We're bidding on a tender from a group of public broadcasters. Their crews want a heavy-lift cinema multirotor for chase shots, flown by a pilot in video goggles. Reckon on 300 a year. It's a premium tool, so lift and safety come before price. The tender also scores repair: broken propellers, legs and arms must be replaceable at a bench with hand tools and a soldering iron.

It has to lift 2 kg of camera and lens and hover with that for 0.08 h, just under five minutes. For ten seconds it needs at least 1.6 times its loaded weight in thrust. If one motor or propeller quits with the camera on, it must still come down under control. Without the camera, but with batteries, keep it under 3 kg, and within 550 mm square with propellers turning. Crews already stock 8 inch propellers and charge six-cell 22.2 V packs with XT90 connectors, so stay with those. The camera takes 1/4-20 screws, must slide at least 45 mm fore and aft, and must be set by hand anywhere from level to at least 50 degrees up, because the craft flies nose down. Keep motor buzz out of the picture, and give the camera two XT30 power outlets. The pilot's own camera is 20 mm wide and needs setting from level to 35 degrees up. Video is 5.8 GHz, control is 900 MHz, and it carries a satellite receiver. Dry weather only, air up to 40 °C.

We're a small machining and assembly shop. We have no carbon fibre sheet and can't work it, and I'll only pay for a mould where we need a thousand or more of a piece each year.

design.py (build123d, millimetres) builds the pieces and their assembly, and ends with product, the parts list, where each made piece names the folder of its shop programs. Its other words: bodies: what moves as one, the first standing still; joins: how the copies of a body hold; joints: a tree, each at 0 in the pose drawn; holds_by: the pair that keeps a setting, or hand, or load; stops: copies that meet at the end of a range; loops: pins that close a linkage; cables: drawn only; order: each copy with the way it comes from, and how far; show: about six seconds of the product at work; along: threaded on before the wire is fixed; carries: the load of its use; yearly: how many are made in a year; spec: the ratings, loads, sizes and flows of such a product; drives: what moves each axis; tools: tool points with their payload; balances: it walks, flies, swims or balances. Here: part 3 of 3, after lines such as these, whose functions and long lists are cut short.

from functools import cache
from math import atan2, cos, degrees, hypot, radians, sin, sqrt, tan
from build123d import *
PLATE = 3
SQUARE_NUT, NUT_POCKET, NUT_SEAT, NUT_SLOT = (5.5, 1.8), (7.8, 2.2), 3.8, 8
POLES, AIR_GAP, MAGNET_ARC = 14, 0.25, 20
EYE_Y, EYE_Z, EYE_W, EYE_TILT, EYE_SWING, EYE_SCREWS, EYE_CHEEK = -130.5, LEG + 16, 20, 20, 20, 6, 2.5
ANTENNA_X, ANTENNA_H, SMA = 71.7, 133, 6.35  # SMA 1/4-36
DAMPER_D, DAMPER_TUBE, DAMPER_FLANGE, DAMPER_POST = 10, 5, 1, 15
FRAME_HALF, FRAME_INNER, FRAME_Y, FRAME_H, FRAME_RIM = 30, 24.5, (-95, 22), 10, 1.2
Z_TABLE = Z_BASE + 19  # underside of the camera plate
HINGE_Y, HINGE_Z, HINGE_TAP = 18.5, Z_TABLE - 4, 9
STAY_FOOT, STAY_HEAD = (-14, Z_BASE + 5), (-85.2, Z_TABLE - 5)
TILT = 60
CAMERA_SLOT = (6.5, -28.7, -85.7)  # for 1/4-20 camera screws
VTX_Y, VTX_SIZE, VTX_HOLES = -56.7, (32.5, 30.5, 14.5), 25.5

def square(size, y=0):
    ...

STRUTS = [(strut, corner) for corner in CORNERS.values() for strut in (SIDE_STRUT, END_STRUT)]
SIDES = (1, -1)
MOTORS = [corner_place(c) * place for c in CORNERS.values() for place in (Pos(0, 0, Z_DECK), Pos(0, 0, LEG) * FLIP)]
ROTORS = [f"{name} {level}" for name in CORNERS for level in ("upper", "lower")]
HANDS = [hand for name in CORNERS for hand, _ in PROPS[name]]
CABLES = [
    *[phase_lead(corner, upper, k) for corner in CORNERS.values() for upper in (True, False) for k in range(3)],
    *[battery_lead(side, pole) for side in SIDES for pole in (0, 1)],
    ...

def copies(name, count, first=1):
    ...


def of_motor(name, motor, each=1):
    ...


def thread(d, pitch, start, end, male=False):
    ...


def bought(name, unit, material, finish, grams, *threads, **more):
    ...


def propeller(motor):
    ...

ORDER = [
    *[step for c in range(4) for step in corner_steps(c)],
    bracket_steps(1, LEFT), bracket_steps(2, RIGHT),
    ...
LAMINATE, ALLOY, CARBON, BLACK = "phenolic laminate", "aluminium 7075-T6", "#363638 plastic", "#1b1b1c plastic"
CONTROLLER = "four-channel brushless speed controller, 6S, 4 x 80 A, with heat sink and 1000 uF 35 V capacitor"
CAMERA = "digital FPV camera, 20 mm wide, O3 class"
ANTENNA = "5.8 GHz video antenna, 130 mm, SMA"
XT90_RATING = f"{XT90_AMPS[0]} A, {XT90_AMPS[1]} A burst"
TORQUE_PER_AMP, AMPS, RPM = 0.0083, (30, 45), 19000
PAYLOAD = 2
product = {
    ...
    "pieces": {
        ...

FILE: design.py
        **bought("Pilot camera", CAMERA, "aluminium and glass", BLACK, 7.5,
                 *[thread(2, 0.4, (s * EYE_W / 2, 0, z), (s * (EYE_W / 2 - 3.2), 0, z)) for s in SIDES for z in (0, -EYE_SCREWS)]),
        **bought("Lens ring", CAMERA, "aluminium", "plain aluminium", 1),
        **bought("Video transmitter", "digital video transmitter 5.8 GHz, O3 class, 12 V 12 W", "aluminium", "grey anodised", 28,
                 *[thread(2, 0.4, (x, y, 0), (x, y, 4)) for x, y in square(VTX_HOLES)]),
        **bought("Satellite receiver", "GNSS receiver with patch antenna 22 x 22, 5 V 0.25 W", "ceramic and FR4", "#b9a487 plastic", 9),
        **bought("Radio receiver", "radio control receiver 900 MHz, two antennas, 5 V 0.5 W", "FR4", BLACK, 2),
        **bought("Dipole", "T dipole antenna 900 MHz", "sheathed wire", BLACK, 3),
        **bought("Antenna socket", "SMA bulkhead jack, right angle", "brass", "gold", 4.5, thread(SMA, 0.706, (0, 0, PLATE), (0, 0, 11.4), True)),
        **bought("Antenna nut", "SMA panel nut 1/4-36", "brass", "nickel", 0.4, thread(SMA, 0.706, (0, 0, 0), (0, 0, 2))),
        **bought("Antenna coupling", ANTENNA, "aluminium", "plain aluminium", 3.5, thread(SMA, 0.706, (0, 0, 0), (0, 0, 6))),
        **bought("Antenna", ANTENNA, "PC", "#3c3c3e plastic", 9),
        **bought("Damper gel", "silicone gel bush 10 x 5 for a 7 mm hole, 50 Shore A", "silicone", "black rubber", 0.38),
        **bought("Damper collar", "flanged collar for M3, 5 x 7, flange 10", "aluminium", "black anodised", 0.38),
        **bought("Damper post", "aluminium round spacer M3 x 15, threaded, outside 6", "aluminium", "black anodised", 0.91, thread(3, 0.5, (0, 0, 0), (0, 0, DAMPER_POST))),
        **bought("Strut nut", "square nut M3, DIN 562", "steel", "zinc steel", 0.33, thread(3, 0.5, (0, 0, 0), (0, 0, SQUARE_NUT[1]))),
        **bought("Grommet", "silicone board grommet M3 x 6", "silicone", "black rubber", 0.2),
        **bought("Speed controller", CONTROLLER, "FR4", BLACK, 24),
        **bought("Heat sink", CONTROLLER, "aluminium", "grey anodised", 7),
        **bought("Capacitor", CONTROLLER, "aluminium", "#22324f plastic", 3),
        **bought("Battery plug", f"XT90 plug for boards, {XT90_RATING}", "nylon and brass", "#e8b400 plastic", 7),
        **bought("Battery socket", f"XT90-S anti-spark socket with 5.6 ohm pre-charge contact, {XT90_RATING}", "nylon and brass", "#e8b400 plastic", 8),
        **bought("Outlet lead socket", "XT30 socket for leads, 15 A", "nylon and brass", "#e8b400 plastic", 0.9),
        **bought("Outlet lead plug", "XT30 plug for leads, 15 A", "nylon and brass", "#e8b400 plastic", 0.7),
        **bought("Current shunt", "current shunt 3920, 0.2 milliohm, 5 W", "copper", "nickel", 0.4),
        **bought("Battery", "lithium polymer flight battery 6S 22.2 V 3.5 Ah 75 C", "lithium polymer", "#2a2a2c plastic", 520),
        **bought("Limiter", "compression limiter M3 x 8, outside 4.5", "brass", "brass", 0.53),
        **bought("Pod limiter", "compression limiter M3 x 6, outside 4.5", "brass", "brass", 0.4),
        **bought("Leg limiter", "compression limiter M3 x 4, outside 4.5", "brass", "brass", 0.27),
        **bought("Lead sleeve", "heat-shrink sleeve 6 mm, 50 long", "polyolefin", "black rubber", 0.3),
        **bought("Lead tape", "self-adhesive cloth harness tape 19 mm", "fabric", "black fabric", 0.3),
        **bought("Battery strap", "hook-and-loop battery strap 20 x 300 with buckle", "fabric", "black fabric", 7),
    },
    "bodies": {
        "frame": ["Bottom plate-1"],
        **{ROTORS[m]: [propeller(m), *of_motor("Magnet", m, POLES), *of_motor("Bearing inner ring", m, 2),
                       *[f"{name}-{m + 1}" for name in ("Motor shaft", "Bell cap", "Flux ring", "Preload ring", "Shaft washer", "Shaft screw", "Propeller nut")]] for m in range(8)},
        "camera table": ["Tilt frame-1", "Camera plate-1", *copies("Camera plate screw", 4), *copies("Hinge screw", 2), *copies("Pivot bush", 2, 3)],
        **{f"{side} stay": [f"{name}-{k}" for name in ("Tilt stay", "Clamp screw", "Clamp washer", "Clamp lock washer")] for k, side in ((1, "right"), (2, "left"))},
        "pilot camera": ["Pilot camera-1", "Lens ring-1", *copies("Camera screw", 4)],
    },
    "joins": [
        *[join for m in range(8) for join in (
            [f"Stator core-{m + 1}", f"Motor base-{m + 1}", "glue"], [f"Bell cap-{m + 1}", f"Motor shaft-{m + 1}", "press"], [f"Flux ring-{m + 1}", f"Bell cap-{m + 1}", "glue"],
            [f"Shaft screw-{m + 1}", f"Motor shaft-{m + 1}", "glue"],  # thread lock
            *[[ring, f"Motor base-{m + 1}", "glue"] for ring in of_motor("Bearing outer ring", m, 2)],
            *[[ring, f"Motor shaft-{m + 1}", "press"] for ring in of_motor("Bearing inner ring", m, 2)],
            *[[pole, f"Flux ring-{m + 1}", "glue"] for pole in of_motor("Magnet", m, POLES)])],
        *[[f"Dipole-{k}", f"Dipole clip-{k}", "glue"] for k in (1, 2)],
        *[[strap, pack, "tie"] for strap in copies("Battery strap", 2) for pack in copies("Battery", 2)],  # closed by hook and loop
        *[[f"Lead tape-{2 * c + k}", f"{name} strut-{c + 1}", "glue"] for c in range(4) for k, name in ((1, "Side"), (2, "End"))],
        *[[f"Lead sleeve-{k + 1}", f"Lead tape-{k + 1}", "glue"] for k in range(len(STRUTS))],
        # Both receivers, the pad and the outlet leads' sockets are stuck down with double-sided tape, whose thickness is left out
        *[[socket, "Main plate-1", "glue"] for socket in copies("Outlet lead socket", 2)],
        ["Radio receiver-1", "Main plate-1", "glue"], ["Satellite receiver-1", "Pod floor-1", "glue"], ["Battery pad-1", "Bottom plate-1", "glue"],
        *[[part, "Power board-1", "solder"] for part in copies("Battery plug", 2) + copies("Current shunt", 2)],
        # A plug is held by its sprung contacts and pulled off by hand
        *[[f"Battery socket-{k}", f"Battery plug-{k}", "press"] for k in (1, 2)], *[[f"Outlet lead plug-{k}", f"Outlet lead socket-{k}", "press"] for k in (1, 2)],
    ],
    "joints": [
        *[{"name": ROTORS[m], "type": "hinge", "on": "frame", "moves": ROTORS[m], "at": list(MOTORS[m].position), "axis": [0, 0, HANDS[m]]} for m in range(8)],
        {"name": "camera tilt", "type": "hinge", "on": "frame", "moves": "camera table", "at": [0, HINGE_Y, HINGE_Z], "axis": [-1, 0, 0], "range": [0, TILT],
         "holds_by": ["Clamp washer-1", "Tilt frame-1"]},
        *[{"name": f"{side} stay", "type": "hinge", "on": "frame", "moves": f"{side} stay", "at": [s * FRAME_INNER, *STAY_FOOT], "axis": [-1, 0, 0]} for s, side in ((1, "right"), (-1, "left"))],
        {"name": "pilot camera tilt", "type": "hinge", "on": "frame", "moves": "pilot camera", "at": [0, EYE_Y, EYE_Z], "axis": [-1, 0, 0], "range": [-EYE_SWING, EYE_SWING],
         "holds_by": ["Camera screw-1", "Nose hood-1"]},
    ],
    "loops": [{"type": "slot", "between": ["camera table", f"{side} stay"], "at": [s * FRAME_INNER, *STAY_HEAD], "axis": [1, 0, 0], "along": [0, 1, 0]} for s, side in ((1, "right"), (-1, "left"))],
    "stops": [*[{"joint": "camera tilt", "at": at, "between": ["Clamp screw-1", "Tilt frame-1"]} for at in (0, TILT)],
              *[{"joint": "pilot camera tilt", "at": s * EYE_SWING, "between": ["Camera screw-2", "Nose hood-1"]} for s in SIDES]],
    "drives": [{"joint": ROTORS[m], "by": [f"Stator core-{m + 1}", f"Flux ring-{m + 1}"], "rated": round(TORQUE_PER_AMP * AMPS[0], 2),
                "peak": round(TORQUE_PER_AMP * AMPS[1], 2), "speed": RPM * 6, "brake": False} for m in range(8)],
    "tools": [{"on": "Camera plate-1", "at": [0, sum(CAMERA_SLOT[1:]) / 2, Z_TABLE + PLATE], "payload_kg": PAYLOAD}],
    "balances": True,
    # Two packs in parallel, 22.2 V (25.2 V full), each by its own 8 AWG silicone leads and XT90-S to the power board: together 90 A lasting
    #   and 180 A for 10 s. A loaded hover takes about 36 A through each plug.
    #   The flight controller adds up both speed controllers' shunts, and holds all eight motors together to 80 A lasting and 170 A for 10 s
    #   (85 N of thrust against 48 N of loaded weight); the rest is for outlets and electronics. One motor alone may take its peak, to turn the craft.
    #   The packs and the flight circuit have no fuse or cut-off, which would drop the craft; the flight controller reports voltage and current.
    #   Each pack feeds the power board through its own shunt, read by the flight controller over a four-core lead. When one pack's current is lost,
    #   it holds all eight motors together to 85 A and starts down, while the pilot steers.
    #   The packs are always flown as a pair, charged off the craft to within 0.05 V a cell; their balance leads are left out
    #   Power board to each speed controller: two 10 AWG links of 11 mm. Each of its four 80 A channels drives one motor (30 A, 45 A peak)
    #   by three silicone leads, commutates from back-EMF and brakes electrically: there is no encoder or brake to wire.
    #   Power board to each XT30 outlet: self-resetting fuse, 2.6 A hold and 5 A trip; two 20 AWG leads, with an XT30 pair on the deck.
    # Each speed controller to a side socket of the flight controller: eight-core lead with pack voltage, four throttle lines, current and telemetry.
    # 12 V 2 A, step-down on the flight controller: video transmitter by a six-core lead; from it one lead to the pilot camera, two coaxial ones to the antennas.
    #   The transmitter takes 7.4 to 26.4 V; this rail keeps it within the 1 A of its socket's contact.
    # 4.5 V 1 A, through diodes from the 5 V step-down or from USB: radio receiver (two coaxial leads to the dipoles) and satellite receiver, four cores each.
    #   On USB alone the motors and the video transmitter are dead. A TVS array at the USB socket clamps both data lines and its supply.
    # 3.3 V 0.3 A, from 4.5 V: processor, inertial sensor and barometer, all on the flight controller.
    # Stop: the radio's arming switch or a lost link cuts all eight throttle lines; pulling both XT90s isolates the craft.
    # Each lead of several cores, and each coaxial one, is drawn as one round cable without its plugs
    "cables": CABLES,
    "order": ORDER,
    "show": [{"move": {"camera tilt": 35, "pilot camera tilt": 12}, "seconds": 1.5},
             {"move": {name: 360 for name in ROTORS}, "seconds": 1},
             {"move": {name: 2880 for name in ROTORS}, "seconds": 3, "steady": True},
             {"move": {"camera tilt": 0, "pilot camera tilt": 0}, "seconds": 1}],
    "carries": [{"on": ["Camera plate-1"], "newtons": PAYLOAD * 9.81}],
    "spec": {"grams": 2900, "volts": 22.2, "watts": 1540, "run_hours": 0.08},
}
